**Hand-over after the visit: warehouse patrol robot**

The customer runs warehouses that stand empty at night. They want a robot that drives its own rounds, films, and spots heat and smoke. It should also tackle a small fire before the brigade arrives. We expect 100 a year.

What they asked for:

- **Patrol:** at least 1 m/s, for 8 hours on a charge at an average of 140 W. It runs on 48 V and docks itself, recharged within 2.5 hours. We supply the dock.
- **Floor:** sealed concrete, up to 10 mm out of flat under the robot. Door sills are up to 10 mm high, crossed from a standstill.
- **Size:** at most 750 mm long, 620 mm wide and 1,200 mm high, with the cameras in any position. It must turn round in 900 mm and weigh no more than 90 kg.
- **View:** a zoom camera and a thermal camera looking the same way, at least 700 mm up. They must see all round without unwinding, from 40° down to 80° up, and swing half a turn in 4 s.
- **Fire:** it carries the site's standard 2 kg clean-agent bottle (110 mm across, 360 mm high with valve, 4.5 kg). It must reach a floor fire at least 2 m ahead.
- **Service:** one person changes battery and bottle from one side with hand tools.
- **Safety:** ISO 3691-4. People may still be about. Contact anywhere round its foot must stop it, and it must never drive off a loading dock.
- **Surroundings:** indoors, dry and dusty; IP20.

The maker builds machines in small lots and is at home with sheet metal and machining. There will be no injection moulds, though simple forming tools are fine. Their deburring tumbler takes pieces up to 300 mm long.

# The design

**What the floor and the aisle ask for**

I start with turning, because 900 mm is tight for a body that holds a battery, a bottle and a camera mast. If I put the driven axle 220 mm behind the middle, a nose 338 mm ahead of the middle sweeps a radius of 558 mm, a circle of 1,116 mm. With the axle in the middle, the farthest point is a rear corner at 366 mm, a circle of 732 mm. So two driven wheels stand in the middle, 400 mm apart, with castors at both ends.

Six wheels on a stiff frame would leave a driven wheel hanging over a 10 mm hollow. I hang each driven wheel and one rear castor on a rocker, and both front castors on a cross beam. The chassis then rests on three pivots. A rocker swings 3.5° over 220 mm, which is 13 mm. The beam swings 3° over 332 mm, which is 17 mm. The rocker's pivot lies 106 mm behind the axle, so at rest the driven tyre gets about 114/220, or 52%, of the rocker's load.

At 90 kg, 0.5 m/s² takes 45 N and rolling about 18 N. On a 75 mm wheel radius that is 2.4 N m a wheel. A 200 W servo motor on a 20:1 right-angle gearbox gives 11 N m rated and 30 N m peak. The spare torque is for sills. At 150 rpm the 150 mm wheel runs at 1.18 m/s.

**Touching people, and not falling off the dock**

The bumper is skin 3, switch strip 3, foam 15 and steel rim 2 mm. The strip trips within 1.5 mm and the foam gives 10 more, or 8.5 at the sides before the deck's edge. That sets the speeds. The brakes need up to 90 ms. At 0.08 m/s that is 7.2 mm, and slowing adds about 1.7. So reversing and docking are held to 0.08 m/s, and turning on the spot to 20°/s.

Foam can't absorb 1.18 m/s, so ahead a safety laser scanner does the work. It hangs head down, with its hood in a 41 mm slot above the bumper. Four drop sensors look straight down. For speed ahead that is too late, so two laser sensors behind the front wall look 35° down, at the floor 660 mm ahead of the castors. The robot goes faster than 0.08 m/s only while both find the floor. I estimate the worst stop at 620 mm. Dust could use up the other 40, so the servo drives must be set to 1.0 m/s at most: 620/1.18 = 525 mm at most.

At peak torque the drives could push with 2 × 30/0.075 = 800 N. The tyres slip well before that, but I size the nose for it, in case it meets a rack: a 3 mm shelf behind the rim makes it a T-beam.

**A low, heavy base under a light tower**

The tray is laser-cut and bent S235, welded: at 100 a year it needs fixtures, not tools. The 12 kg battery stands on its floor plate, 54 mm up, through an opening in the 6 mm aluminium deck. Four slotted aluminium posts rise from the deck and carry panels for the electronics. The deck, floor plate and castor beam are too long for the tumbler, so a chamfer mill breaks their edges by 0.3 mm.

For the shell I weigh bent panels against one vacuum-formed piece. Panels would need the crowned brow over the scanner as a piece of its own, and they leave seams for dust. Forming ABS V0 over a raised tool asks for taper and round edges. The sides lean 8° and the edges have 10 mm radii. A formed wall's thickness varies, so the shell stands on four glued-in blocks and dowels, set while it is shimmed to height.

**Two cameras that look the same way**

One pod above the other would lift the upper one by its own 116 mm. A taller machine also tips more easily: at 1,200 mm, a sixth less push overturns it than at 1,000. I put the pods on either side of a column, on one tilt shaft 836 mm up.

A plain belt drive would need brakes to hold the head. A single-start worm with a 4.5° lead holds itself at rest while friction stays above 0.08. The worms are ground C45, the wheels phosphor bronze, with 50 teeth for pan and 60 for tilt. A NEMA 17 stepper gives half its 0.42 N m on the move, and such a worm passes about 40%. That leaves 0.21 × 50 × 0.4 = 4.2 N m for pan and 5.0 for tilt. Pan needs about 0.4 N m to bring 0.2 kg m² to 60°/s in half a second, plus seal and bearing drag. Tilt needs 1.4 N m if 7 kg sits 20 mm off balance.

The pan bearings are two 6007s, 20 mm between centres. A 130 N push at the cap, 315 mm above them, loads each with about 2 kN, against some 10 kN static.

The column frame is milled 6061-T6, since both worm centres and both tilt bores depend on it. The pods are extruded tube, the same profile for both. Column covers and cap are powder-printed PA12, which needs no mould and lets the radio through. The smoke detector sits under the cap behind open vents.

**Wires, hose and hands**

Head wiring passes a capsule slip ring in the pan spindle, and the pods' leads go on through the 12 mm bore of the tilt shaft. Head, shell and front camera each hang on one plug. The hose runs from the bottle's valve to a nozzle 512 mm up that aims 12° down: 512/tan 12° = 2.4 m.

The tray is welded, coated and given its bumper. The deck with its posts goes on, then the beam and rockers from below. Scanner and panels follow, then the shell over the tower. The finished head goes on next and holds the shell down. Through the rear doorway, 172 mm wide, go the plugs, the battery, then bottle, panel and battery keeper as one, by four screws. The rockers drop out the same way they went in.

**Check against the brief**

- Speed: to be tested. The limit is exactly the 1.0 m/s asked for, so the dock edge test must pass at that speed.
- Run time: met with a new 25 Ah pack, 1,200 Wh/140 W = 8.6 h. Below 8 × 140 = 1,120 Wh, 93% of new, it falls short, so a larger pack must be found, or the customer asked to replace it then.
- Recharge: 2 h at 12.5 A by calculation; the slow end of the charge is to be tested, and so is docking unaided.
- Uneven floor: to be checked. With one front castor and the opposite rocker 10 mm high, the beam needs 2 × 10 = 20 of its 17 mm; a rocker needs up to 15 of its 13. The buffers must give the rest, or allow more swing.
- Sills: missed. A 63 mm castor needs a pull of 1.07 times its load at 10 mm, more than the driven tyres grip. I expect 6 to 7 mm from rest. The castors need wheels of at least 63 × 10/6 = 105 mm, which lifts beam and deck. With the present trail of 22 mm they swing 75 mm, so to clear the motors' ends they must stand 170 + 75 = 245 mm from the axle, not 220.
- Size: met as it stands. Length is 648 mm; the larger castors and the 23 mm bumper make it at least 2 × (245 + 75 + 23) = 686 of 750, to be checked once the castor is chosen. Width is 512, or 538 with the head turned, when a shield stands up to 26 mm outside the bumper and nothing there senses a touch. The foot must widen to 600 mm, past the shields' 2 × 282, and wheels, castors and floor sensors move out with it. Height is 1,000, or 1,041 with the pods tilted up; the larger castors add about 42.
- Turning: to be checked. It is 732 mm now. In the wider foot a larger castor stands 300 − 23 − 75 = 202 mm out and 245 mm along, 318 from the middle, which makes at least 2 × (318 + 75 + 23) = 832 of 900 mm. Turning on the spot must then slow to 20 × 220/245 = 18°/s, so that the sides close no faster.
- Mass: to be checked. My budget is 70 kg; the parts add up nearer to 79, which leaves 11 for the wider foot, larger castors, depth camera and ballast. The first one gets weighed.
- View: met. The axis is 836 mm up, and at 45° down the lenses are still 836 − 146 × sin 45° = 733 mm up, for 700. Pan is endless, tilt runs from 45° down to 90° up, for 40° and 80°, and half a turn takes 180/60 + 0.5 = 3.5 s of 4.
- Smoke sensing: to be tested in moving air.
- Extinguisher: the aim point is 2.3 m ahead of the nose; the throw is to be tested. It aims only by driving, so a fire up in a rack is out of reach. The site's bottle fits, drawn 110 mm across and 359 high; whether it has a 12 V solenoid valve must be asked of the customer.
- Service: to be tested. The bottle comes out before the battery, which must be lifted 141 mm.
- Contact stops: missed near the floor. The strip spans 80 to 120 mm above the floor, so a lower touch may not trip it. Skin and strips must reach down until no shoe slips beneath; the sills limit how low. In the nose only the shelf, 102 mm up, backs the rim, so what stiffens a deeper one, clear of the castors' swing, has to be worked out with the new foot. At the strip's own height the stop is to be tested: by calculation it takes 8.9 of 10 mm in reverse and 8.1 of 8.5 at the sides.
- Dock edge: to be tested ahead, 525 of 660 mm. In a turn on the spot it is missed: a rear castor can cross an edge before the drop sensor does, so the rear sensors must move outside the castors.
- ISO 3691-4 and IP20: the first is missed, the second to be tested. The scanner sees one low plane, so a raised fork can escape it. A depth camera must watch the path up to the cap; its type, its place and the stop that it triggers have to be worked out. The larger castors would lift the scanner's plane from about 150 to 190 mm, where it could pass over someone lying down, so the scanner must stay at its present height.
- Maker's limits: met, no injection moulds. Shell, tyre and pod tube each need a simple tool. Ribs, cross rib, rims, nose shelf, slot liner, side panels and front panel, all 364 mm long or more, are also too long for the tumbler, so their edges must be milled too.

One weakness stands outside the list: a sideways push of about 130 N at the cap can overturn it. In the wider foot the larger castors fit at most 2 × 202 = 404 mm apart and lift the cap by 42, which makes that at most 130 × 404/332 × 1,000/1,042 = 152 N; what it must stand, and the ballast for it within 90 kg, has to be worked out.

The model that follows still lacks:
- for safety, holding up release: wide foot and ballast, deeper bumper, depth camera, rear drop sensors farther out, the drives' 1.0 m/s limit
- for the sills, also holding it up: larger castors in a longer foot, with the scanner kept low

design.py (build123d, millimetres) builds the pieces and their assembly, and ends with product, the parts list, where each made piece names the folder of its shop programs. Part 1 of 5:

FILE: design.py
"""Warehouse fire-watch and patrol robot: a differential drive base, a formed shell round a tower, and a pan-tilt camera head. The front is -y."""
import functools
import math

from build123d import *


# Bumper and deck. A corner is (x, y, radius). The bumper stands 20 proud of the deck at nose and tail, and 10 at the sides.
HALF_WIDTH, NOSE_Y, TAIL_Y = 256, -338, 310
NOSE_R, NOSE_ANGLE, NOSE_CORNER_R, TAIL_CORNER_R = 496, 20, 85, 90
DECK_HALF, BUMPER_PROUD, DECK_NOSE_R, DECK_TAIL_R = 246, 20, 56, 76
NOSE_RAKE = math.tan(math.radians(NOSE_ANGLE))
NOSE_APEX, DECK_APEX = (NOSE_Y + NOSE_R - r / math.cos(math.radians(NOSE_ANGLE)) for r in (NOSE_R, NOSE_R - BUMPER_PROUD))
NOSE_CORNER_Y, DECK_CORNER_Y = NOSE_APEX + HALF_WIDTH * NOSE_RAKE, DECK_APEX + DECK_HALF * NOSE_RAKE
NOSE = [(-HALF_WIDTH, NOSE_CORNER_Y, NOSE_CORNER_R), (0, NOSE_APEX, NOSE_R), (HALF_WIDTH, NOSE_CORNER_Y, NOSE_CORNER_R)]
TAIL = [(HALF_WIDTH, TAIL_Y, TAIL_CORNER_R), (-HALF_WIDTH, TAIL_Y, TAIL_CORNER_R)]
DECK_PLAN = [(-DECK_HALF, DECK_CORNER_Y, DECK_NOSE_R), (0, DECK_APEX, NOSE_R - BUMPER_PROUD), (DECK_HALF, DECK_CORNER_Y, DECK_NOSE_R), *[(s * DECK_HALF, TAIL_Y - BUMPER_PROUD, DECK_TAIL_R) for s in (1, -1)]]
BAND_GAP = 0.25
FRONT_BAND = [(-HALF_WIDTH, -BAND_GAP), *NOSE, (HALF_WIDTH, -BAND_GAP)]
REAR_BAND = [(HALF_WIDTH, BAND_GAP), *TAIL, (-HALF_WIDTH, BAND_GAP)]
FRONT_RIM, REAR_RIM = [(-HALF_WIDTH, 0), *NOSE, (HALF_WIDTH, 0)], [(HALF_WIDTH, 0), *TAIL, (-HALF_WIDTH, 0)]  # they butt, and are welded into one hoop
# From outside: skin, switch strip, foam cushion, rim. The strip trips within 1.5, and the cushion then gives 10 more
SKIN_T, STRIP_T, CUSHION_T, RIM_T = 3, 3, 15, 2
STRIP_Z, CUSHION_INSET = (80, 120), SKIN_T + STRIP_T
RIM_INSET = CUSHION_INSET + CUSHION_T
TRAY_INSET = RIM_INSET + RIM_T
TRAY_HALF = HALF_WIDTH - TRAY_INSET
FLOOR_Z, FLOOR_T, DECK_Z, DECK_T = 50, 4, 126, 6
FLOOR_TOP, DECK_TOP = FLOOR_Z + FLOOR_T, DECK_Z + DECK_T
NOTCH_ANGLE, NOTCH_Z, SKIN_TOP = 16.5, 75, DECK_Z - 0.5

# Tray
RIB_X, RIB_T, RIB_END, RIB_TAB_X, RIB_TAB_W, RIB_SCREW_X = 72, 5, 182, 100, 36, 91
RIB_TABS = (-148, -54, 54, 148)
RIB_PATH = [(RIB_X, FLOOR_TOP), (RIB_X, DECK_Z, 2 * RIB_T), (RIB_TAB_X, DECK_Z)]
SPINE_X, LEDGE_X, CROSS_RIB_Z, CROSS_RIB_T = 84, 224, 85, 4
DECK_SCREWS = [(s * RIB_SCREW_X, y) for s in (-1, 1) for y in RIB_TABS]
# Two dowels place the deck on the ribs, which are drilled after welding.
DECK_DOWEL, DECK_DOWEL_TIGHT, DECK_DOWEL_FREE, DECK_DOWELS = (5, 10), 4.98, 5.1, [(s * RIB_SCREW_X, s * 158) for s in (-1, 1)]
# A shelf behind the front rim, at the height of the switch strip and clear of the castor beam's swing, makes the nose a T-beam from side to side.
SHELF_Z, SHELF_T, SHELF_EDGE = 102, 3, [(60, -252, 30), (130, -231, 30), (197, -231, 3), (197, 0)]
FLOOR_LIGHT = (64, 12, 4)
FLOOR_LIGHTS = [(-42, -170, 0), (42, -170, 0), (-229, -60, 90), (229, -60, 90), (0, 264, 0)]
FLOOR_WAY, RIB_WAY, STRIP_WAYS = (0, 240), (210, 114), [(-TRAY_HALF, y, 108) for y in (-124, 170)]
# The drop sensors (x, y, turn) look straight down; the front two stand ahead of and outside the castors, on the wheels' track.
DROPS = [(s * x, y, s * turn) for x, y, turn in ((200, -257, 36), (100, 262, 0)) for s in (-1, 1)]
DROP_PITCH, DROP_WAY, DROP_SLOT = 36, 20, (42, 16)

# Running gear
WHEEL_D, WHEEL_W, TRACK, RIM_D, WHEEL_WEB, WHEEL_PILOT, WHEEL_PCD = 150, 40, 400, 126, 10, 30, 50
RIM_GROOVES, RIM_GROOVE = (10, 26), (RIM_D - 4, 4)
AXLE_Z, WHEEL_X, TREAD_R, TREAD_ANGLE = WHEEL_D / 2, TRACK / 2 - WHEEL_W / 2, 200, 2
CASTOR_X, CASTOR_Y, CASTOR_WELL = 166, 220, 116
CASTOR_D, CASTOR_W, CASTOR_H, CASTOR_PLATE, CASTOR_PITCH, CASTOR_TRAIL = 63, 22, 83, 60, 48, 22
PAD, PAD_T = 64, 6
PAD_TOP = CASTOR_H + PAD_T
ROCKER_T, ROCKER_FACE, PIVOT_Y, ROCKER_SWING = 12, 82, 106, 3.5
BEAM_SWING, BEAM_BUFFER_X, ROCKER_BUFFER_Y = 3, 75, 48
BUFFER_D, BUFFER_H, BUFFER_STUD = 15, 15, 6
ROCKER_BELLY = FLOOR_Z + BUFFER_H + (ROCKER_BUFFER_Y + BUFFER_D / 2) * math.tan(math.radians(ROCKER_SWING))
BEAM_TOP = DECK_Z - BUFFER_H - (BEAM_BUFFER_X + BUFFER_D / 2) * math.tan(math.radians(BEAM_SWING))
BEAM_BELLY, BEAM_STEP_X, BEAM_END_TOP = 72, 110, 112
GUIDE, GUIDE_X, GUIDE_Z, GUIDE_PITCH, GUIDE_PLAY, GUIDE_EDGE = (44, 28), RIB_X + RIB_T / 2, 89, 28, 0.3, 2
# Once the beam hangs, a feeler sets each guide's play: slotted shims go in behind it from below, 0 to 3 in all, and take up the scatter of weld and coat.
GUIDE_SHIM_T, GUIDE_SHIM_GRIP = 1.5, 8
GUIDE_T = CASTOR_Y - ROCKER_T / 2 - GUIDE_PLAY - GUIDE_SHIM_T - RIB_END - CROSS_RIB_T
GUIDE_SCREWS = [(a * GUIDE_X + b * GUIDE_PITCH / 2, GUIDE_Z) for a in (-1, 1) for b in (-1, 1)]
GEARBOX, GEARBOX_T, GEARBOX_PILOT, GEARBOX_PITCH, MOTOR_X, MOTOR_END = 76, 60, 66, 62, 129, 170
MOTOR_PLUG_Y, BRAKE_PLUG_Y, MOTOR_PLUG_H = -125, -112, 34
PIVOT_BEARING = (15, 35, 11, 21.4)  # 6202: bore, outside, width, over the inner ring
SEAT_W, SEAT_T, SEAT_H, SEAT_CROWN, SEAT_PITCH, SEAT_GAP, SEAT_LIP = 56, 14, 36, 24, 40, 8, 30
ROCKER_Z, BEAM_Z = FLOOR_Z + SEAT_H, DECK_Z - SEAT_H
PIN_D, PIN_HOLE, PIN_HALF, PIN_COLLAR = 15.01, 14.98, 25, 20
SEAT_HOLES = [(a * (SEAT_GAP + SEAT_T / 2), b * SEAT_PITCH / 2) for a in (-1, 1) for b in (-1, 1)]
# Each rocker stands on a plate under the floor, and drops out with it, complete with motor, wheel and castor.
ROCKER_WAY, ROCKER_PLATE_W, ROCKER_PLATE_T, ROCKER_PLATE_Y, ROCKER_PLATE_NOTCH = 56, 88, 6, (47, 166), (WHEEL_X - 4 - CASTOR_X, 78)
ROCKER_PLATE_SCREWS = [(s * 36, y) for s, ys in ((-1, (60, 106, 152)), (1, (88, 120, 152))) for y in ys]
WHEEL_WELL, COVER_W, COVER_T, COVER_SCREW_Y = (48, 128), 52, 1.5, 84
COVER_PATH = [(-94, 0), (-70, 0, 3), (-70, 30, 1.5), (70, 30, 1.5), (70, 0, 3), (94, 0)]
LEAD_WAY = (184, -128)
DECK_WAYS = [(s * x, y) for x, y in ((MOTOR_X, -120), LEAD_WAY, (140, 160)) for s in (-1, 1)]
GROMMET_HOLE, PANEL_WAY, SMALL_WAY = 30, 36, 14

# Shell. Each wall is a line or arc of (distance from the pan axis, z), and ends with its shoulder.
SHELL_TOP, SHOULDER_Z, CORNER_SHOULDER_Z, WALL, EDGE_R, RIM_GAP = 643, 607, 599, 4, 10, 0.3
SIDE = ((245, DECK_TOP), (179, SHOULDER_Z), (125, SHELL_TOP))
FRONT = ((298, DECK_TOP), (254, 400), (203, SHOULDER_Z), (140, SHELL_TOP))
CORNER = ((337, DECK_TOP), (297, 400), (241, CORNER_SHOULDER_Z), (170, SHELL_TOP))
REAR = ((288, DECK_TOP), (205, SHOULDER_Z), (145, SHELL_TOP))
REAR_CORNER = ((328, DECK_TOP), (242, CORNER_SHOULDER_Z), (173, SHELL_TOP))
CHIN_Y, CHIN_R, CHIN_LEAN = 316, 540, 3
BROW_Y, BROW_Z, BROW_SLOPE, BROW_R = 313, 196, 52, 950
SLOT_FOOT, SLOT_HEAD, SLOT_H, SLOT_R = 229, 217, 41, 12
SLIT_W, SLIT_R, LENS_T = 10.6, 2.6, 10
FRONT_SLIT, FRONT_LENS, SIDE_SLIT = (240, 482), (240, 438), (220, 562)
# Behind the front slit's dark top, two edge sensors cross their beams. They meet the floor 660 ahead of the castors, just outside the wheels
LOOK_Z, LOOK_DIP, LOOK_SPLAY, LOOK_BACK, LOOK_WAY = 462, 35, 20, 24, (21, 15)
EDGE_SENSOR, EDGE_SENSOR_HOLES, EDGE_SENSOR_PLAY = (8, 21, 14), [(s * 7, -9) for s in (-1, 1)], 0.4
NEST_W, NEST_CHEEK, NEST_SIDE = 46, 3, [(-13, 0), (-13, -6, 2), (14, -32, 3), (37, -20, 3), (37, 0)]  # up the wall and out of it
WINDOW, WINDOW_R, WINDOW_Z, NOZZLE_Z = (34, 20), 4, 573, 512
# The nozzle's outlet is drilled askew to its stem: it aims 12 degrees down, at the floor 2.4 m ahead. A flat on the stem keeps it so
NOZZLE_SKEW, NOZZLE_OUTLET, NOZZLE_MOUTH, NOZZLE_FLATS, NOZZLE_KEY, NOZZLE_HOLE = 26, (3, 6.5), (6, 1.5), 19, 5.2, 12.5
SONAR_Z, SONAR_OFF, SONAR_D, SONAR_HOLE = 259, 38, 18, 18.25
LIGHT_BOARD, LIGHT_PITCH, LIGHT_DEPTH, BOARD_T = (228, 18), 190, 16, 1.6
DOOR_Z, DOORWAY, DOOR, DOOR_T = 375, (172, 380), (200, 408), 2
DOOR_SCREWS = [(s * 94, y) for s in (-1, 1) for y in (-170, 0, 170)]
SPEAKER_Y, SPEAKER_PITCH = -90, 53
FAN_X, FAN_Z, FAN, FAN_T, FAN_PITCH, FAN_BORE, GUARD_T = 132, 224, 60, 25, 50, 56, 3
STOP_X, STOP_Z, KEY_Z, BUTTON_HOLE = 122, 520, 440, 22.5  # the hole of a 22 mm button
# The shell stands on four dowels, and the pedestal's lip holds it down on a foam gasket
SHELL_BLOCK_Y, SHELL_BLOCK, SHELL_BLOCK_X, DOWEL_X, DOWEL, DOWEL_HOLE, DOWEL_PLAY, SHELL_GAP, SHELL_GASKET_T = 125, (50, 24), 209, 222, (8, 20), 7.97, 0.5, 2, 3
DOWELS = [(a * DOWEL_X, b * SHELL_BLOCK_Y) for a in (-1, 1) for b in (-1, 1)]
JUNCTION, JUNCTION_Z = (120, 22, 22), 587
# The scanner hangs head down, so that its whole hood lies in the slot
SCANNER_D, SCANNER_H, SCANNER_BODY, SCANNER_Y, SCANNER_TOP = 116, 60, 26, -246, 194
SCANNER_SCREWS = [(a * 42, y) for a in (-1, 1) for y in (-24, 12)]
HANGER_W, HANGER_T, HANGER_SCREWS = 100, 3, [(s * 35, -131) for s in (-1, 1)]
HANGER_PATH = [(-270, SCANNER_TOP), (-153, SCANNER_TOP, HANGER_T), (-153, DECK_TOP, 2 * HANGER_T), (-120, DECK_TOP)]
LINER_T, LINER_HALF, LINER_SCREW_Y, LINER_SCREW_X = 1.5, 233, -164, (-190, -40, 40, 190)
LINER_PATH = [(-156, DECK_TOP + LINER_T), (-174.5, DECK_TOP + LINER_T, 1.5), (-174.5, 177.5, 3), (-303, 177.5)]
LINER_ROOF = [(LINER_HALF, -226), (188, -271), (SCANNER_D / 2 + 2, -303)]
CHARGER, CHARGER_Y, CONTACT, CONTACT_X, CONTACT_SCREW_X, LUG_WAY, CHARGER_SCREW_X = (130, 26, 34), 276, (36, 22, 8), 25, 12, 12, 56
TERMINAL_L, LUG_T, LUG_L, LUG_BARREL = 20, 0.8, 17, 6

# Tower
POST, POST_X, POST_Y, POST_CORE = 30, 95, 80, 6.8
POST_SLOT = [(4.1, 16), (4.1, 12.8, 0.5), (8.2, 12.8, 0.5), (8.2, 10.2, 0.5), (4, 6, 1)]  # 30 x 30 profile, slot 8
HEAD_PLATE, HEAD_PLATE_Z, HEAD_PLATE_T, HEAD_WAY = (224, 220), 626, 8, 40
PANEL_T, PANEL_EDGE = 4, 15
SIDE_PANEL_Z, FRONT_PANEL_Z, BOTTLE_PANEL_Z = (190, 590), (205, 590), (190, 430)
# Two tapped rails stay on the rear posts. Bottle, panel and keeper come off them as one, by four screws that face the doorway.
RAIL_T, RAIL_INNER, BOTTLE_PANEL_HALF, BOTTLE_PANEL_X = 4, 72, 84, 78
# The battery stands in a well. With the bottle and its panel out, it is lifted and drawn through the doorway.
BATTERY, BATTERY_LIFT, CHARGE_SOCKET_Z = (140, 172, 290), 141, 170
BATTERY_TOP, TOWER_BACK = FLOOR_TOP + BATTERY[2], POST_Y + POST / 2 + RAIL_T
KEEPER_W, KEEPER_T, KEEPER_LEG, KEEPER_GAP, KEEPER_PAD, KEEPER_SCREWS = 80, 4, 40, 2, (60, 20, 3), [(s * 30, BATTERY_TOP + 26) for s in (-1, 1)]
KEEPER_Z = BATTERY_TOP + KEEPER_GAP
KEEPER_PATH = [(TOWER_BACK - KEEPER_LEG, KEEPER_Z), (TOWER_BACK, KEEPER_Z, 2 * KEEPER_T), (TOWER_BACK, KEEPER_Z + KEEPER_LEG)]
# The straps' ears stand off the panel, so that their screws clamp the bottle whatever its size.
BOTTLE_D, BOTTLE_H, BOTTLE_STRAP_W, BOTTLE_STRAP_T, BOTTLE_STRAP_X, BOTTLE_STRAP_Z = 110, 300, 25, 2.5, 68, (240, 360)
BOTTLE_Y, CLAMP_GAP, VALVE_Z, VALVE_TOP = TOWER_BACK + PANEL_T + BOTTLE_D / 2, 1, 462, 478
BOTTLE_STRAP_PATH = [(-77, CLAMP_GAP), (-BOTTLE_D / 2, CLAMP_GAP, 2 * BOTTLE_STRAP_T), (-BOTTLE_D / 2, BOTTLE_D, BOTTLE_D / 2), (BOTTLE_D / 2, BOTTLE_D, BOTTLE_D / 2), (BOTTLE_D / 2, CLAMP_GAP, 2 * BOTTLE_STRAP_T), (77, CLAMP_GAP)]
UNION_L, UNION_THREAD, UNION_PITCH, NOZZLE_TAIL, HOSE_D = 30, 12, 1.5, 24, 10
CONE_MOUTH, CONE_BORE, CONE_SLOPE = 9, 6, 2 * math.tan(math.radians(30))  # M12 x 1.5 with the 60 degree seat of DIN 3863
CONE_DEPTH = (CONE_MOUTH - CONE_BORE) / CONE_SLOPE
# A plug is (thread, collar, body, tail). The head's is slim, to pass the spindle; the front camera has a screened one to itself.
HARNESS_PLUG, SLIM_PLUG, SOCKET_FLANGE, PLUG_L = (29, 36, 26, 18), (16, 20, 18, 12), 3, 45
HARNESS_SOCKET, SLIM_SOCKETS = (30, 552), [(-12, 556), (-46, 556)]
# Cased units are (width, height, depth), with an ear above and below.
SERVO_DRIVE, CONTACTOR, COMPUTER, NET_SWITCH, SAFETY_RELAY, CONVERTER = (110, 56, 34), (60, 40, 40), (140, 110, 48), (100, 56, 26), (90, 90, 40), (64, 56, 30)
EAR, EAR_T, SOCKET = 12, 2, 8
SERVO_Z, CONTACTOR_Z, COMPUTER_Z, NET_SWITCH_Z, SAFETY_Z, CONVERTER_Z = (255, 340), 417, 285, 400, 519, (250, 335)
PRECHARGE, PRECHARGE_AT = (40, 30, 26), (45, 558)
RELAY_Z, RELAY_WAY_Z, FUSE_BLOCK, FUSE_Z, FUSE_WAY = 530, 472, (40, 88, 28), 520, (36, 451)  # all fuses lie inside the tower, in reach from the doorway
BASE_BOARD, BASE_BOARD_Z, BASE_BOARD_PITCH, STANDOFF = (150, 90), 432, (140, 80), 10

# Head: pedestal and pan joint
PEDESTAL, PEDESTAL_R, PEDESTAL_TOP, PEDESTAL_FOOT, PEDESTAL_PITCH = (162, 226), 22, 657, (144, 208), (116, 180)
PEDESTAL_Z, PEDESTAL_LIP, PEDESTAL_EDGE, PEDESTAL_WAY, PEDESTAL_POCKET = HEAD_PLATE_Z + HEAD_PLATE_T, SHELL_TOP + SHELL_GAP, 1.5, 30, 17
PEDESTAL_DOWELS, PEDESTAL_DOWEL_HOLE = [(s * 58, 0) for s in (-1, 1)], (8.1, 14)
NECK_D, NECK_Z, COLUMN_Z, HUB_D, HUB_TOP, HUB_PCD = 97, 658, 668, 74, 706, 85
PAN_BEARING, PAN_SEAL, PAN_SPACER, PAN_PRELOAD = (35, 62, 14, 43), (40, 62, 7), 6, 0.15  # 6007
PAN_BEARING_Z = (COLUMN_Z, COLUMN_Z + PAN_BEARING[2] + PAN_SPACER)
PAN_STACK_TOP = PAN_BEARING_Z[1] + PAN_BEARING[2]
SPINDLE_FLANGE, SPINDLE_FLANGE_T, SPINDLE_PCD, SPINDLE_BORE, SPINDLE_PITCH = 64, 8, 52, 21, 1.5
# The slip ring's body is centred in a seat that is bored with the spindle's bearing seats. Its rotor's tab floats in a slot of the board carrier, which only turns it
SLIP_RING_D, SLIP_RING_L, SLIP_RING_PLAY, TAB, TAB_SLOT, TAB_REACH, TAB_Z = 22, 32, 0.1, (8, 2), (8.6, 5), 35, 744
PAN_NUT_D, PAN_NUT_Z, PAN_NUT_H, NUT_SLOT, SLIP_RING_PCD = 50, 726, 10, (7, 3), 43
PAN_KEY, PAN_KEY_Z, TILT_KEY = (6, 6, 14, 3.5), 713, (8, 7, 16, 4)  # DIN 6885: width, height, length, depth in the shaft

# Head: worm drives
MODULE, WORM_PD, WORM_HALF, WHEEL_FACE, BACKLASH, PAN_TEETH, TILT_TEETH = 1.25, 16, 13, 12, 0.08, 50, 60
LEAD_ANGLE = math.degrees(math.asin(MODULE / WORM_PD))
WORM_LEAD = math.pi * MODULE / math.cos(math.radians(LEAD_ANGLE))
WORM_OD, WORM_ROOT, WORM_GAP = WORM_PD + 2 * MODULE, WORM_PD - 2.5 * MODULE, 0.84
WORM_BEARING, WORM_BLOCK_HALF, WORM_BLOCK_W, WORM_BLOCK_BACK, WORM_CHEEK = (8, 19, 6, 11.4), 30, 26, 17, 8  # 698
WORM_BLOCK_SCREWS, WORM_FLOOR, WORM_LIP = [(x, s * y) for x, y in ((-13.5, 8.5), (9.5, 9.5)) for s in (-1, 1)], 10.5, 16
WORM_SHIM = (13, 18.9, 0.3)  # DIN 988, picked at assembly to take up the worm's end play
TILT_Z, TILT_POSE, TILT_DOWN, TILT_UP, TILT_OVERRUN = 836, 12, 45, 90, 3
PAN_WORM = ((PAN_TEETH * WORM_LEAD / math.pi + WORM_PD) / 2, PAN_NUT_Z - WHEEL_FACE / 2)
TILT_WORM = (0, TILT_Z - (TILT_TEETH * WORM_LEAD / math.pi + WORM_PD) / 2)
BELT_SPAN, BELT_TAKE_UP, BELT_W, PULLEY_OD, PULLEY_Y, STEPPER_X = 44, 1, 6, 12.22, -38, 35  # GT2, 20 teeth
STEPPER, STEPPER_L, STEPPER_PITCH, STEPPER_PILOT = 42.3, 40, 31, 22  # NEMA 17
PAN_MOTOR = (STEPPER_X, PAN_WORM[1] + math.sqrt(BELT_SPAN**2 - (PAN_WORM[0] - STEPPER_X) ** 2))
TILT_MOTOR = (-STEPPER_X, TILT_WORM[1] - math.sqrt(BELT_SPAN**2 - STEPPER_X**2))
GEAR_PLATE_T, CARRIER_T, LEDGE_Y = 6, 3, WORM_BLOCK_HALF
LEDGE_SCREWS = [(s * x, z) for s in (-1, 1) for x, z in ((48, 689), (56, 809))]
# Dowels set both centre distances: two place the gear plate in the frame, and one each worm block on the plate.
GEAR_DOWEL, GEAR_DOWEL_TIGHT, GEAR_DOWEL_FREE, LEDGE_DOWELS, WORM_DOWEL = (3, 12), 2.98, 3.02, [(s * 52, 819) for s in (-1, 1)], (-13.5, 0)
HEAD_BOARD, HEAD_BOARD_Z, HEAD_BOARD_PITCH = (106, 56), 799, (86, 46)
HOME_SENSORS, CARRIER_WAY, CARRIER_HOLE = [(0, 733, PAN_NUT_D / 2 + 1), (-24, TILT_Z, 16.5)], (0, 762), 16
STEPPER_WAYS = [(s * STEPPER_X, 752) for s in (1, -1)]

# Head: column and cap
COLUMN_HALF, COLUMN_TOP, FRAME_Y, COVER_WALL = 72, 892, 45, 3
FRAME_SIDE = [(51, COLUMN_Z, 5), (67, 704, 70), (COLUMN_HALF, 750, 300), (COLUMN_HALF, COLUMN_TOP, 24)]
FRAME_WINDOW = [(41, 680, 6.5), (41, 692, 3), (58, 704, 6.5), (58, 789, 6.5), (46, 800, 3), (46, 884, 6.5)]
FRAME_POCKET = [(52, 680, 4.5), (61, 704, 20), (65, 730, 5), (57.5, 740, 5), (57.5, 756, 5), (67, 766, 5), (67, 822, 5), (57.5, 832, 5), (57.5, 848, 5), (67, 858, 5), (66, 873, 8), (54, 884, 8)]
COVER_ROWS = [(FRAME_Y, 1, COLUMN_Z, COLUMN_TOP), (57, 0.97, 669, 885), (66, 0.91, 670.5, 874), (73, 0.78, 673, 858), (76, 0.63, 676, 842)]  # y, share of the width, foot, top
COVER_SCREWS, COVER_SEAT_Y = [(s * 63, z) for s in (-1, 1) for z in (748, 840)], 57
BREAST_HALF, BREAST = 44, [(-60, 672), (-60, 830), (-75.5, 830), (-77.5, 672, 3)]  # the front cover's raised panel, which runs out toward the top
STALK_HALF, STALK_Y, STALK_NOTCH_Z, STALK_SCREW_Y, STALK_WAY, STALK_BORE = 20, (-49, 40), 855, 28, (11, 8), 12
NOTCH_GROOVE, NOTCH_GROOVE_Z = (32, 2, 1), (861, 867)
STATUS, STATUS_T, STATUS_Z, STATUS_Y = (32, 14), 2, 839, 71
TRAY_ROWS = [(926, 62, -50, 50, 20), (948, 76, -64, 64, 24)]  # z, half width, front, back, corner
CAP_ROWS = [TRAY_ROWS[1], (966, 69, -60, 57, 23), (988, 59, -55, 46, 22), (997, 53, -51, 39, 20), (1000, 46, -45, 32, 17)]
CAP_SCREW_X, CAP_SCREW_Z, CAP_TAB_Y = 41, 938, 50
SKIRT_HALF, SKIRT_Y, SKIRT_R = 48, (-24, STALK_Y[1]), 7  # it closes the gap under the cap, behind the stalk's face
VENT, VENT_X, VENT_Z = (13, 2), 33, (914, 918, 922)
FLOOR_VENT_Y, REAR_VENT_X, REAR_VENT_Z, SMOKE_X, SMOKE_SCREW_Y = (-40, -36, -32, 26, 30, 34), 27, (931, 935, 939), 38, 12
PROBE_AT, PROBE_WAY = (-58, -34, 920), (0.68, 0, -0.73)

# Head: tilt shaft and pods. A pod's origin lies on the tilt axis.
TILT_BEARING, TILT_SEAL, TILT_BEARING_X, TILT_BORE, TILT_HALF, COLLAR_D = (25, 47, 12, 32), (25, 47, 7), 51, 12, 93, 31  # 6005
FRAME_CLIP = (49.5, 1.85)  # the groove of DIN 472
TILT_HUB_END, TILT_KEYS, TILT_SLOT, STOP_PIN_X, STOP_PIN = 14, (-83, 4, 83), (34, 24, 10), -38, (6, 32)
POD_X, POD, POD_R, POD_HALF, POD_SIDE, POD_ROOF = 139, (110, 116), 24, 139, 5, 3
GASKET_T, GASKET_GAP, GASKET_STOP, FACE_T, FACE_EDGE, GLASS_T = 1.5, 1, 6, 6, 1, 3  # a ring at each screw limits the foam's squeeze to a third
FACE_Y = POD_HALF + GASKET_GAP
POD_PORTS, POD_PORT_R = [(a * 40, b * 45) for a in (-1, 1) for b in (-1, 1)], 6
POD_HUB_D, POD_HUB_T, POD_BOSS, POD_BOSS_L, POD_HUB_PCD = 68, 11, 36, 11, 52
POD_HUB_X, POD_HUB_LIP, SET_SEAT = POD_X - POD[0] / 2 - POD_HUB_T, 20, (5.5, 1.5)  # a lip stops the hub on the shaft's end, and its set screw enters a seat
SLED_Z, SLED_T, SLED_PLAY, SLED_GAP, SLED_SCREW_Y, CAMERA_SCREWS = -33, 3, 0.4, 1, 75, (-80, -55)
SLED_SCREW_Z, POD_SOCKET, POD_SOCKET_Y = SLED_Z + (SLED_T + SLED_PLAY) / 2, (44, 14, 12), 120
ZOOM_PANE, ZOOM_APERTURE = (94, 108, 17), 56
THERMAL_EYE, LAMP_EYE, PILOT_EYE, RING_W, EYE_LEDGE = (-17, 11, 60), (30, 2, 31), (30, 31), 3, 6.5  # x, z, diameter
BEZEL_WAIST, BEZEL_PLAY = 4, 0.2  # one bezel rings both eyes, with a web between them
WIPER_AT, WIPER_L, WIPER_PARK, WIPER_SWEEP = (-36, -26), 74, -5, 103
# The wiper's hub stops on the end of the motor's D shaft, and a slot in it turns the arm. Heights are over the glass
WIPER_SHAFT_D, WIPER_FLAT, WIPER_HUB, WIPER_BORE, WIPER_GAP, WIPER_SET_Z, ARM_SEAT = 4, 1.5, (10, 11), (4.1, 5.5), 1, 2.8, 10
# The arm is a leaf spring, bent 6 degrees further than it sits: it presses with 1 N over 3.7 of travel, and the blade rocks on a pin in its eye
ARM_W, ARM_T, ARM_EYE, ARM_SLOPE, ARM_FREE = 6, 0.4, 2, 9, 6
BLADE, BLADE_BACK_W, BLADE_BACK_Z, SADDLE_R, BLADE_PIN, BLADE_PIN_Z = (60, 3.6, 1), 3.6, (2, 5), 3.5, (3, 10, 0.3), 7.6
BLADE_X, ARM_Z, ARM_EYE_Z = WIPER_L - BLADE[0] / 2, WIPER_GAP + ARM_SEAT, BLADE_PIN_Z + BLADE_PIN[0] / 2 + ARM_T - ARM_EYE
ARM_FALL, ARM_LOW = math.tan(math.radians(ARM_SLOPE)), ARM_EYE_Z - ARM_EYE / math.cos(math.radians(ARM_SLOPE))
ARM_PATH = [(-WIPER_HUB[0] / 2, ARM_Z), (BLADE_X - (ARM_Z - ARM_LOW) / ARM_FALL, ARM_Z, ARM_EYE), (BLADE_X + ARM_EYE, ARM_LOW - ARM_EYE * ARM_FALL, ARM_EYE),
            *[(BLADE_X + s * ARM_EYE, ARM_EYE_Z + ARM_EYE, ARM_EYE) for s in (1, -1)], (BLADE_X - ARM_EYE, ARM_EYE_Z - ARM_T)]
SHIELD_T, SHIELD_Y, SHIELD_RAKE, SHIELD_GAP, SHIELD_CORNER = 1.5, (-195, 150), 45, 3, 5
SHIELD_TOP = POD[1] / 2 + SHIELD_GAP + SHIELD_T
SHIELD_PATH = [(60, 10), (60, SHIELD_TOP - 16, 4), (44, SHIELD_TOP, 4), (-44, SHIELD_TOP, 4), (-60, SHIELD_TOP - 16, 4), (-60, 36)]
SHIELD_SCREW_X, ROOF_RIB = 24, (8, 7)
SHIELD_SCREWS = [(a * SHIELD_SCREW_X, b * 100) for a in (-1, 1) for b in (-1, 1)]

PITCH = {3: 0.5, 4: 0.7, 5: 0.8, 6: 1, 8: 1.25, 12: 1.75}
CLEAR = {3: 3.4, 4: 4.5, 5: 5.5, 6: 6.6, 8: 9}
COUNTERBORE = {3: 6, 4: 8, 5: 10}
EDGE, SEAT_FIT = 0.5, 0.005  # a bearing's seat in aluminium is K7
EDGE_BREAK = 0.3  # on the cut edges of door, sun shields, deck, floor plate and castor beam, before their coat; they are drawn square
X, Y, Z = Vector(1, 0, 0), Vector(0, 1, 0), Vector(0, 0, 1)
STAND, CUT, SIDES = (Align.CENTER, Align.CENTER, Align.MIN), Mode.SUBTRACT, (-1, 1)


# Features that many pieces share

def at(point, way=Z, x=None):
    """A place whose z points along way."""
    return Plane(tuple(point), x_dir=x, z_dir=way).location


def spot(place, x=0, y=0, z=0):
    return tuple((place * Pos(x, y, z)).position)


def way(place, x=0, y=0, z=1):
    return tuple(Vector(spot(place, x, y, z)) - place.position)


def grid(a, b=None):
    """The corners of a rectangle about the origin."""
    return [(i * a / 2, j * (b or a) / 2) for i in SIDES for j in SIDES]


def ring(d, count, first=45):
    """Points on a bolt circle."""
    return [(d / 2 * math.cos(a), d / 2 * math.sin(a)) for a in (math.radians(first + 360 * k / count) for k in range(count))]


def level(points, z):
    return [(x, y, z) for x, y in points]


def upright(points, y):
    return [(x, y, z) for x, z in points]


def mirrored(half):
    """A whole outline from its right half."""
    return [*half, *[(-p[0], *p[1:]) for p in reversed(half)]]


def course(corners, inset=0, closed=True):
    """Lines and arcs through corners (x, y, radius), moved to the left by inset."""
    spots, stops = [Vector(*c[:2]) for c in corners], []
    for k, spot in enumerate(spots):
        before = spot - spots[k - 1] if closed or k else spots[1] - spot
        after = spots[(k + 1) % len(spots)] - spot if closed or k < len(spots) - 1 else before
        a, b = before.normalized(), after.normalized()
        turn = math.atan2(a.cross(b).Z, a.dot(b))
        spot += Z.cross(a + b) * inset / (1 + a.dot(b))
        radius = corners[k][2] - inset * math.copysign(1, turn) if len(corners[k]) > 2 else 0
        reach = radius * math.tan(abs(turn) / 2)
        stops.append((spot - a * reach, spot + (b - a).normalized() * radius * (1 / math.cos(turn / 2) - 1) if reach > 0 else None, spot + b * reach))
    edges = []
    for k, (start, middle, end) in enumerate(stops):
        if middle is not None:
            edges.append(Edge.make_three_point_arc(start, middle, end))
        if (closed or k < len(stops) - 1) and (stops[(k + 1) % len(stops)][0] - end).length > 1e-6:
            edges.append(Edge.make_line(end, stops[(k + 1) % len(stops)][0]))
    return edges


def outline(corners, inset=0):
    """A face within corners that run anticlockwise."""
    return Face(Wire(course(corners, inset)))


def strip(corners, thickness, inset=0):
    """The section of a bent sheet, which lies to the left of its corners."""
    a, b = course(corners, inset, False), course(corners, inset + thickness, False)
    return Face(Wire([*a, Edge.make_line(a[-1] @ 1, b[-1] @ 1), *b[::-1], Edge.make_line(b[0] @ 0, a[0] @ 0)]))


def block(xs, ys, zs, mode=Mode.ADD):
    with Locations((sum(xs) / 2, sum(ys) / 2, sum(zs) / 2)):
        Box(abs(xs[1] - xs[0]), abs(ys[1] - ys[0]), abs(zs[1] - zs[0]), mode=mode)


def rod(points, way, d, length, mode=Mode.ADD):
    with Locations(*[at(p, way) for p in points]):
        Cylinder(d / 2, length, align=STAND, mode=mode)


def drill(points, way, d, depth):
    rod(points, way, d, depth, CUT)


def tap(points, way, d, depth):
    """Blind tapped holes, drilled four pitches deeper."""
    drill(points, way, d, depth)
    drill(points, way, d - PITCH[d], depth + 4 * PITCH[d])


def ream(points, way, d, depth):
    """Blind holes for dowels, drilled 2 deeper."""
    drill(points, way, d, depth)
    drill(points, way, round(d) - 0.25, depth + 2)


def sink(points, way, across, d):
    """A 90 degree countersink or lead-in."""
    with Locations(*[at(p, way) for p in points]):
        Cone(across / 2, d / 2, (across - d) / 2, align=STAND, mode=CUT)


def turned(profile):
    """A round piece about z from its (diameter, z) corners."""
    with BuildPart() as piece:
        with BuildSketch(Plane.XZ):
            with BuildLine():
                Polyline(*[(d / 2, z) for d, z in profile], close=True)
            make_face()
        revolve(axis=Axis.Z)
    return piece.part


def sleeve(bore, outside, length, edge=0.3):
    return [(bore + 2 * edge, 0), (outside - 2 * edge, 0), (outside, edge), (outside, length - edge), (outside - 2 * edge, length), (bore + 2 * edge, length), (bore, length - edge), (bore, edge)]


def circlip_groove(d, groove, z, width):
    return [(d, z), (groove, z), (groove, z + width), (d, z + width)]


# Tray, bumper and deck

def band(corners, inset, thickness, zs, notched=False, lead_way=None):
    with BuildPart() as piece:
        with BuildSketch(Plane.XY.offset(zs[0])):
            add(strip(corners, thickness, inset))
        extrude(amount=zs[1] - zs[0], dir=Z)
        if notched:
            half = 2 * NOSE_R * math.tan(math.radians(NOTCH_ANGLE))
            extrude(outline([(0, NOSE_Y + NOSE_R), (-half, NOSE_Y - NOSE_R), (half, NOSE_Y - NOSE_R)]), NOTCH_Z, dir=Z, mode=CUT)
        if lead_way:  # for the switch strip's lead
            drill([lead_way[0]], -X, lead_way[1], TRAY_INSET)
    return piece.part


def make_front_rim():
    return band(FRONT_RIM, RIM_INSET, RIM_T, (FLOOR_Z, DECK_Z), notched=True, lead_way=(STRIP_WAYS[0], SMALL_WAY))


def make_rear_rim():
    return band(REAR_RIM, RIM_INSET, RIM_T, (FLOOR_Z, DECK_Z), lead_way=(STRIP_WAYS[1], SMALL_WAY))


def make_front_cushion():
    return band(FRONT_BAND, CUSHION_INSET, CUSHION_T, (FLOOR_Z, SKIN_TOP), notched=True, lead_way=(STRIP_WAYS[0], SMALL_WAY + 4))


def make_rear_cushion():
    return band(REAR_BAND, CUSHION_INSET, CUSHION_T, (FLOOR_Z, SKIN_TOP), lead_way=(STRIP_WAYS[1], SMALL_WAY + 4))


def make_front_skin():
    return band(FRONT_BAND, 0, SKIN_T, (FLOOR_Z, SKIN_TOP), notched=True)


def make_rear_skin():
    return band(REAR_BAND, 0, SKIN_T, (FLOOR_Z, SKIN_TOP))


def make_switch_strip(corners):
    return band(corners, SKIN_T, STRIP_T, STRIP_Z)


DROP_PLACES, DROP_HOLES = [Pos(x, y) * Rot(0, 0, turn) for x, y, turn in DROPS], [(s * DROP_PITCH / 2, 0) for s in SIDES]


def make_nose_shelf():
    with BuildPart() as shelf:
        with BuildSketch():
            add(outline(NOSE + TAIL, TRAY_INSET))
            with Locations((0, -RIB_END - CROSS_RIB_T)):
                Rectangle(2 * HALF_WIDTH, 2 * HALF_WIDTH, align=(Align.CENTER, Align.MIN), mode=CUT)
            add(outline(mirrored(SHELF_EDGE)), mode=CUT)
            with Locations(*DROP_PLACES[:2]):  # for the drop sensors' beams, and a key to their screws
                SlotOverall(*DROP_SLOT, mode=CUT)
        extrude(amount=SHELF_T)
    return shelf.part


def make_floor_plate():
    front, gearbox, wheel = -RIB_END - CROSS_RIB_T, ROCKER_FACE / 2 + 4, WHEEL_D / 2 + 1
    with BuildPart() as plate:
        with BuildSketch():
            add(outline(NOSE + TAIL, TRAY_INSET))
            with Locations((0, front)):
                Rectangle(2 * HALF_WIDTH, 2 * HALF_WIDTH, align=(Align.CENTER, Align.MAX), mode=CUT)
            for s in SIDES:  # ways for motor, gearbox, wheel and rocker
                inner, outer = (CASTOR_X + k * ROCKER_WAY / 2 for k in SIDES)
                bay = [(SPINE_X, front - 10), (LEDGE_X, front - 10), (LEDGE_X, wheel, 4), (outer, wheel, 4), (outer, CASTOR_Y), (inner, CASTOR_Y), (inner, gearbox, 4), (SPINE_X, gearbox, 8)]
                add(outline([(s * p[0], *p[1:]) for p in bay][::s]), mode=CUT)
            with Locations(*[(s * CASTOR_X, CASTOR_Y) for s in SIDES]):
                Circle(CASTOR_WELL / 2, mode=CUT)
            with Locations(FLOOR_WAY):  # for the rear light's lead
                Circle(SMALL_WAY / 2, mode=CUT)
            with Locations(*DROP_PLACES[2:]):
                Circle(DROP_WAY / 2, mode=CUT)
        extrude(amount=FLOOR_T)
        drill([(s * (CASTOR_X + x), y, 0) for s in SIDES for x, y in ROCKER_PLATE_SCREWS], Z, 4, FLOOR_T)
    return plate.part


def make_rib():
    with BuildPart() as rib:
        with BuildSketch(Plane.XZ):
            add(strip([(x, z, *r) for x, z, *r in reversed(RIB_PATH)], RIB_T))
        extrude(amount=RIB_END, both=True)
        edges = [-RIB_END, *[y + s * RIB_TAB_W / 2 for y in RIB_TABS for s in SIDES], RIB_END]
        for ys in zip(edges[::2], edges[1::2]):  # only the tabs are bent
            block((RIB_X, RIB_TAB_X), ys, (DECK_Z - 3 * RIB_T, DECK_Z), CUT)
        drill([(RIB_SCREW_X, y, DECK_Z) for y in RIB_TABS], -Z, 5, RIB_T)
        drill(level(DECK_DOWELS[1:], DECK_Z), -Z, DECK_DOWEL_TIGHT, RIB_T)
    return rib.part


def make_cross_rib():
    with BuildPart() as rib:
        with BuildSketch():
            add(outline(mirrored([(SPINE_X, FLOOR_TOP), (SPINE_X + 20, CROSS_RIB_Z, 10), (TRAY_HALF, CROSS_RIB_Z), (TRAY_HALF, DECK_Z)])))
            with Locations(*[(s * RIB_WAY[0], RIB_WAY[1]) for s in SIDES]):
                Circle(SMALL_WAY / 2, mode=CUT)
            with Locations(*GUIDE_SCREWS):
                Circle(CLEAR[5] / 2, mode=CUT)
        extrude(amount=CROSS_RIB_T)
    return rib.part


def make_deck():
    with BuildPart() as deck:
        with BuildSketch():
            add(outline(DECK_PLAN))
            RectangleRounded(BATTERY[0] + 2, BATTERY[1] + 2, 3, mode=CUT)
            with Locations(*[(s * TRACK / 2, 0) for s in SIDES]):
                RectangleRounded(*WHEEL_WELL, 5, mode=CUT)
            with Locations(*DECK_WAYS):
                Circle(GROMMET_HOLE / 2, mode=CUT)
        extrude(amount=DECK_T)
        seats = [(b, a - CASTOR_Y) for a, b in SEAT_HOLES]
        for points, d in (
            (DECK_SCREWS, CLEAR[5]),
            (DECK_DOWELS, DECK_DOWEL_FREE),
            (DOWELS, DOWEL_HOLE),
            (grid(2 * POST_X, 2 * POST_Y), CLEAR[8]),
            (seats, CLEAR[6]),
            ([spot(place, *p)[:2] for place in DROP_PLACES for p in DROP_HOLES], 3),
            (grid(TRACK, 2 * COVER_SCREW_Y) + [(x, LINER_SCREW_Y) for x in LINER_SCREW_X] + [(s * BEAM_BUFFER_X, -CASTOR_Y) for s in SIDES], 4),
            ([(s * CHARGER_SCREW_X, CHARGER_Y) for s in SIDES] + HANGER_SCREWS, 5),
        ):
            drill(level(points, 0), Z, d, DECK_T)
        sink(level(seats, DECK_T), -Z, 13.44, CLEAR[6])
    return deck.part


# Running gear

def make_rocker_plate():
    """The right one; turned over it is the left one."""
    half, (front, back), (notch_x, notch_y) = ROCKER_PLATE_W / 2, ROCKER_PLATE_Y, ROCKER_PLATE_NOTCH
    with BuildPart() as plate:
        with BuildSketch():
            add(outline([(-half, front, 6), (notch_x, front, 4), (notch_x, notch_y, 4), (half, notch_y, 6), (half, back, 6), (-half, back, 6)]))
        extrude(amount=ROCKER_PLATE_T / 2, both=True)
        for points, d in (([(a, PIVOT_Y + b) for a, b in SEAT_HOLES], CLEAR[6]), (ROCKER_PLATE_SCREWS, CLEAR[4]), ([(0, PIVOT_Y + k * ROCKER_BUFFER_Y) for k in SIDES], 4)):
            drill(level(points, -ROCKER_PLATE_T / 2), Z, d, ROCKER_PLATE_T)
    return plate.part


def make_rocker():
    """In the plane of the side view: x runs aft from the wheel's axle, y is the height."""
    face, tail = ROCKER_FACE / 2, CASTOR_Y + PAD / 2 - 6
    with BuildPart() as rocker:
        with BuildSketch():
            add(outline([(-face, AXLE_Z - face, 6), (face, AXLE_Z - face, 6), (face, ROCKER_BELLY, 5), (CASTOR_Y - PAD / 2 - 12, ROCKER_BELLY, 5), (CASTOR_Y - PAD / 2 - 6, PAD_TOP, 5), (tail, PAD_TOP),
                         (tail, PAD_TOP + 14, 6), (PIVOT_Y, ROCKER_Z + 26, 40), (face, AXLE_Z + face, 40), (-face, AXLE_Z + face, 6)]))
        extrude(amount=ROCKER_T / 2, both=True)
        drill([(0, AXLE_Z, -ROCKER_T / 2)], Z, GEARBOX_PILOT, ROCKER_T)
        drill([(x, y + AXLE_Z, -ROCKER_T / 2) for x, y in grid(GEARBOX_PITCH)], Z, CLEAR[6], ROCKER_T)
        drill([(PIVOT_Y, ROCKER_Z, -ROCKER_T / 2)], Z, PIN_HOLE, ROCKER_T)
        sink([(PIVOT_Y, ROCKER_Z, ROCKER_T / 2)], -Z, round(PIN_HOLE) + 1, PIN_HOLE)
    return rocker.part


def make_castor_beam():
    end = CASTOR_X + PAD / 2 - 6
    with BuildPart() as beam:
        with BuildSketch():
            add(outline(mirrored([(BEAM_STEP_X, BEAM_BELLY, 10), (BEAM_STEP_X + 16, PAD_TOP, 10), (end, PAD_TOP), (end, BEAM_END_TOP, 6), (BEAM_STEP_X + 6, BEAM_END_TOP, 40), (BEAM_BUFFER_X + 20, BEAM_TOP, 40)])))
        extrude(amount=ROCKER_T / 2, both=True)
        drill([(0, BEAM_Z, -ROCKER_T / 2)], Z, PIN_HOLE, ROCKER_T)
        sink([(0, BEAM_Z, ROCKER_T / 2)], -Z, round(PIN_HOLE) + 1, PIN_HOLE)
    return beam.part


def make_beam_guide():
    """It stands behind the beam, in line with a rib, and takes a knock on a castor off the pivot."""
    with BuildPart() as guide:
        add(pane(*GUIDE, 4, GUIDE_T))
        chamfer(guide.edges().group_by(Axis.Z)[-1], GUIDE_EDGE)
        tap([(s * GUIDE_PITCH / 2, 0, 0) for s in SIDES], Z, 5, 18)
    return guide.part


def make_guide_shim():
    """Its slots open upward, and its lower edge stands out under the guide for the pliers."""
    with BuildPart() as shim:
        with BuildSketch():
            with Locations((0, -GUIDE_SHIM_GRIP / 2)):
                RectangleRounded(GUIDE[0], GUIDE[1] + GUIDE_SHIM_GRIP, 2)
            with Locations(*[(s * GUIDE_PITCH / 2, GUIDE[1] / 2) for s in SIDES]):
                SlotCenterToCenter(GUIDE[1], CLEAR[5], rotation=90, mode=CUT)
        extrude(amount=GUIDE_SHIM_T)
    return shim.part


def make_castor_pad():
    with BuildPart() as pad:
        with BuildSketch():
            RectangleRounded(PAD, PAD, 6)
            with Locations(*grid(CASTOR_PITCH)):
                Circle(3, mode=CUT)
        extrude(amount=PAD_T)
    return pad.part


PIN_CLIP = (14.3, SEAT_GAP + SEAT_T, 1.1)  # the groove of DIN 471: diameter, place, width
PIN_HALF_PROFILE = [*circlip_groove(PIN_D, *PIN_CLIP), (PIN_D, PIN_HALF - 0.5), (PIN_D - 1, PIN_HALF), (0, PIN_HALF)]
PIN_SHOULDERS = (ROCKER_T / 2, SEAT_GAP + SEAT_T - PIVOT_BEARING[2])
PIN_PROFILE = [*[(d, -z) for d, z in reversed(PIN_HALF_PROFILE)], (PIN_D, PIN_SHOULDERS[0]), *[(PIN_COLLAR, z) for z in PIN_SHOULDERS], (PIN_D, PIN_SHOULDERS[1]), *PIN_HALF_PROFILE]


def make_pivot_pin():
    """It is pressed in up to its collar."""
    return turned(PIN_PROFILE)


def make_bearing_seat():
    _, outside, width, _ = PIVOT_BEARING
    with BuildPart() as seat:
        with BuildSketch():
            add(outline(mirrored([(SEAT_W / 2, -SEAT_H), (SEAT_W / 2, SEAT_CROWN, 22)])))
        extrude(amount=SEAT_T)
        drill([(0, 0, SEAT_T)], -Z, outside - SEAT_FIT, width)
        drill([(0, 0, 0)], Z, SEAT_LIP, SEAT_T)
        sink([(0, 0, SEAT_T)], -Z, outside + 1, outside - SEAT_FIT)
        tap([(s * SEAT_PITCH / 2, -SEAT_H, SEAT_T / 2) for s in SIDES], Y, 6, 16)
    return seat.part

WHEEL_HUB_PROFILE = [(WHEEL_PILOT + 1, 0), (RIM_D - 1, 0), (RIM_D, 0.5), (RIM_D, WHEEL_W - 0.5), (RIM_D - 1, WHEEL_W), (RIM_D - 13, WHEEL_W), (RIM_D - 14, WHEEL_W - 0.5), (RIM_D - 14, WHEEL_WEB), (WHEEL_PILOT, WHEEL_WEB), (WHEEL_PILOT, 0.5)]


def rim_ring(z):
    """What a groove takes out of the rim, and the tyre fills."""
    return make_bush(RIM_GROOVE[0], RIM_D, z, z + RIM_GROOVE[1])


def make_wheel_hub():
    """The rim is grooved, knurled, and primed with a bonding agent before its tyre is cured on it."""
    with BuildPart() as hub:
        add(turned(WHEEL_HUB_PROFILE))
        for z in RIM_GROOVES:
            add(rim_ring(z), mode=CUT)
        drill(level(ring(WHEEL_PCD, 6, 0), 0), Z, CLEAR[6], WHEEL_WEB)
    return hub.part


def make_tyre():
    with BuildPart() as tyre:
        with BuildSketch(Plane.XZ):
            crown = TREAD_R / math.cos(math.radians(TREAD_ANGLE)) - TREAD_R
            shoulder = WHEEL_D / 2 + crown - (WHEEL_W / 2 - 1.5) * math.tan(math.radians(TREAD_ANGLE))
            add(outline([(RIM_D / 2, 0.5), (shoulder, 1.5, 4), (WHEEL_D / 2 + crown, WHEEL_W / 2, TREAD_R), (shoulder, WHEEL_W - 1.5, 4), (RIM_D / 2, WHEEL_W - 0.5)]))
        revolve(axis=Axis.Z)
        for z in RIM_GROOVES:
            add(rim_ring(z))
    return tyre.part


def make_wheel_cover():
    with BuildPart() as cover:
        with BuildSketch(Plane.YZ):
            add(strip(COVER_PATH, COVER_T))
        extrude(amount=COVER_W / 2, both=True)
        drill([(0, s * COVER_SCREW_Y, 0) for s in SIDES], Z, CLEAR[4], COVER_T)
    return cover.part


# Shell and its fittings

def wall_line(rows):
    """A wall up to its shoulder, begun a little under the deck."""
    (r0, z0), (r1, z1) = rows[:2]
    if len(rows) == 3:
        return Edge.make_line((r0 + 20 * (r0 - r1) / (z1 - z0), z0 - 20), rows[1])
    return Edge.make_three_point_arc((r0 + 12 * (r0 - r1) / (z1 - z0), z0 - 20), rows[1], rows[2])


def on_wall(rows, bearing, z, across=0):
    """A place on the outside of a wall: x across, y up the wall, z outward."""
    line, share = wall_line(rows), 0.5
    for _ in range(8):
        share += (z - (line @ share).Y) / line.length
    spot, up = line @ share, line % share
    return Rot(0, 0, bearing) * at((spot.X, across, spot.Y), (up.Y, 0, -up.X), Y)


def flank(rows, bearing, inset):
    """All that lies behind one wall and its shoulder."""
    line, (ra, za), (rb, zb) = wall_line(rows), *rows[-2:]
    foot, peak = line @ 0, (2 * rb - ra, 2 * zb - za)
    with BuildPart() as room:
        with BuildSketch(Plane.XZ.rotated((0, 0, bearing))):
            with BuildLine():
                add(line)
                Polyline((ra, za), peak, (-2 * HALF_WIDTH, peak[1]), (-2 * HALF_WIDTH, foot.Y), foot)
            make_face()
            if inset:
                offset(amount=-inset, kind=Kind.INTERSECTION)
        extrude(amount=2 * HALF_WIDTH, both=True)
    return room.part


@functools.cache
def shell_body(inset, foot=DECK_TOP):
    slope = math.radians(BROW_SLOPE)
    with BuildPart() as brow:  # the crowned facet over the scanner's slot
        with BuildSketch(Plane((0, -BROW_Y, BROW_Z), X, (0, -math.cos(slope), -math.sin(slope)))):
            with Locations((0, -BROW_R)):
                Circle(BROW_R - inset)
        extrude(amount=BROW_R, both=True)
    front = flank(FRONT, -90, inset) + brow.part
    with BuildPart() as body:
        block((-HALF_WIDTH, HALF_WIDTH), (NOSE_Y, TAIL_Y), (foot, SHELL_TOP - inset))
        for rows, bearings in ((SIDE, (0, 180)), (CORNER, (-45, -135)), (REAR, (90,)), (REAR_CORNER, (45, 135))):
            for bearing in bearings:
                add(flank(rows, bearing, inset), mode=Mode.INTERSECT)
        add(front, mode=Mode.INTERSECT)
        with Locations(Location((0, -CHIN_Y, DECK_TOP), (-CHIN_LEAN, 0, 0)) * Pos(0, CHIN_R, 0)):
            Cylinder(CHIN_R - inset, 2 * SHELL_TOP, rotation=(0, 0, 90), mode=Mode.INTERSECT)
        fillet([e for e in body.edges() if e.bounding_box().max.Z > DECK_TOP + 1], EDGE_R - inset)
    return body.part


WINDOW_AT, NOZZLE_AT, DOOR_AT = on_wall(FRONT, -90, WINDOW_Z), on_wall(FRONT, -90, NOZZLE_Z), on_wall(REAR, 90, DOOR_Z)
SONARS = [on_wall(rows, bearing, SONAR_Z, s * SONAR_OFF) for rows, bearing, s in ((CORNER, -135, 1), (CORNER, -45, -1), (REAR_CORNER, 135, -1), (REAR_CORNER, 45, 1))]
FANS, STOPS, (KEY_AT, RESET_AT) = ([on_wall(REAR, 90, z, s * x) for s in SIDES] for x, z in ((FAN_X, FAN_Z), (STOP_X, STOP_Z), (STOP_X, KEY_Z)))
FRONT_LIGHT, SIDE_LIGHTS = on_wall(FRONT, -90, sum(FRONT_LENS) / 2), [on_wall(SIDE, bearing, sum(SIDE_SLIT) / 2) for bearing in (180, 0)]
LOOK_AT = on_wall(FRONT, -90, LOOK_Z)
NEST_AT = LOOK_AT * Pos(0, 0, -WALL - 0.25)


def look(side):
    """The face of an edge sensor, with z along its beam."""
    return Pos(spot(LOOK_AT, z=-WALL / 2)) * Rot(0, 0, side * LOOK_SPLAY) * Rot(90 + LOOK_DIP, 0, 0) * Pos(0, 0, -LOOK_BACK)


def edge_screws(side):
    return [look(side) * at((-side * (EDGE_SENSOR[0] / 2 + NEST_CHEEK), *p), -side * X) for p in EDGE_SENSOR_HOLES]


def slit_length(rows, zs):
    return (on_wall(rows, 0, zs[1]).position - on_wall(rows, 0, zs[0]).position).length


def shell_openings():
    """What the router cuts: (the plane that it looks down on, the outline in that plane, the depth)."""
    def rounded(x, y, w, h, r):
        return [(x - w / 2, y - h / 2, r), (x + w / 2, y - h / 2, r), (x + w / 2, y + h / 2, r), (x - w / 2, y + h / 2, r)]

    rear, fan, stem = Plane(DOOR_AT), FAN_BORE / 2, NOZZLE_HOLE / 2
    sill = rear.to_local_coords(on_wall(REAR, 90, DECK_TOP).position).Y
    front_slit, side_slit = slit_length(FRONT, FRONT_SLIT), slit_length(SIDE, SIDE_SLIT)
    flare = (SLOT_FOOT - SLOT_HEAD) / SLOT_H * 20
    return {
        "top": [(Plane.XY.offset(SHELL_TOP), rounded(0, 0, PEDESTAL_FOOT[0] + 4, PEDESTAL_FOOT[1] + 4, PEDESTAL_R - 7), WALL + 1)],
        "slot": [(Plane((0, -CHIN_Y, DECK_TOP), X, -Y), mirrored([(SLOT_FOOT + flare, -20), (SLOT_HEAD, SLOT_H, SLOT_R)]), 100)],
        "slit": [(Plane(on_wall(FRONT, -90, sum(FRONT_SLIT) / 2)), rounded(0, 0, SLIT_W, front_slit, SLIT_R), 3 * WALL)],
        "window": [(Plane(WINDOW_AT), rounded(0, 0, WINDOW[0] + 0.6, WINDOW[1] + 0.6, WINDOW_R + 0.3), WALL + 1)],
        "nozzle": [(Plane(NOZZLE_AT), mirrored([(stem, -stem, stem), (stem, NOZZLE_KEY + 0.2, 4)]), WALL + 1)],
        **{name: [(Plane(place), rounded(0, 0, SLIT_W, side_slit, SLIT_R), WALL + 1)] for name, place in zip(("left", "right"), SIDE_LIGHTS)},
        "rear": [(rear, rounded(0, 0, *DOORWAY, 12), WALL + 1), (rear, rounded(0, sill, CHARGER[0] + 4, 2 * CHARGER[2] + 6, 4), WALL + 1),
                 *[(rear, rounded(*tuple(rear.to_local_coords(p.position))[:2], FAN_BORE, FAN_BORE, fan), WALL + 1) for p in FANS]],
    }


def shell_holes():
    """What is drilled: (place, diameter)."""
    return [*[(p, SONAR_HOLE) for p in SONARS], *[(p, BUTTON_HOLE) for p in (*STOPS, KEY_AT, RESET_AT)],
            *[(DOOR_AT * Pos(*p), 5) for p in DOOR_SCREWS], *[(fan * Pos(*p), CLEAR[4]) for fan in FANS for p in grid(FAN_PITCH)]]


def make_shell():
    with BuildPart() as shell:
        add(shell_body(0, DECK_TOP + RIM_GAP))
        add(shell_body(WALL), mode=CUT)
        for cuts in shell_openings().values():
            for plane, corners, depth in cuts:
                extrude(plane.offset(1) * outline(corners), depth + 1, dir=-plane.z_dir, mode=CUT)
        for d in {d for _, d in shell_holes()}:
            with Locations(*[p for p, size in shell_holes() if size == d]):
                Cylinder(d / 2, 4 * WALL, mode=CUT)
    return shell.part


def shell_block_section():
    lean = (SIDE[0][0] - SIDE[1][0]) / (SHOULDER_Z - DECK_TOP)
    reach = SIDE[0][0] - WALL * math.hypot(1, lean) - SHELL_BLOCK_X
    return [(0, 0), (reach, 0), (reach - lean * SHELL_BLOCK[1], SHELL_BLOCK[1]), (0, SHELL_BLOCK[1])]


def make_shell_block():
    """It is glued in on its dowel, while the shell is shimmed to height."""
    with BuildPart() as piece:
        with BuildSketch(Plane.XZ):
            add(outline(shell_block_section()))
        extrude(amount=SHELL_BLOCK[0] / 2, both=True)
        drill([(DOWEL_X - SHELL_BLOCK_X, 0, 0)], Z, DOWEL[0] + DOWEL_PLAY, SHELL_BLOCK[1])
        sink([(DOWEL_X - SHELL_BLOCK_X, 0, 0)], Z, DOWEL[0] + 5, DOWEL[0] + DOWEL_PLAY)
    return piece.part


def make_shell_gasket():
    with BuildPart() as gasket:
        with BuildSketch():
            RectangleRounded(PEDESTAL[0] - 2, PEDESTAL[1] - 2, PEDESTAL_R - 1)
            RectangleRounded(PEDESTAL_FOOT[0] + 1, PEDESTAL_FOOT[1] + 1, PEDESTAL_R - 8.5, mode=CUT)
        extrude(amount=SHELL_GASKET_T)
    return gasket.part
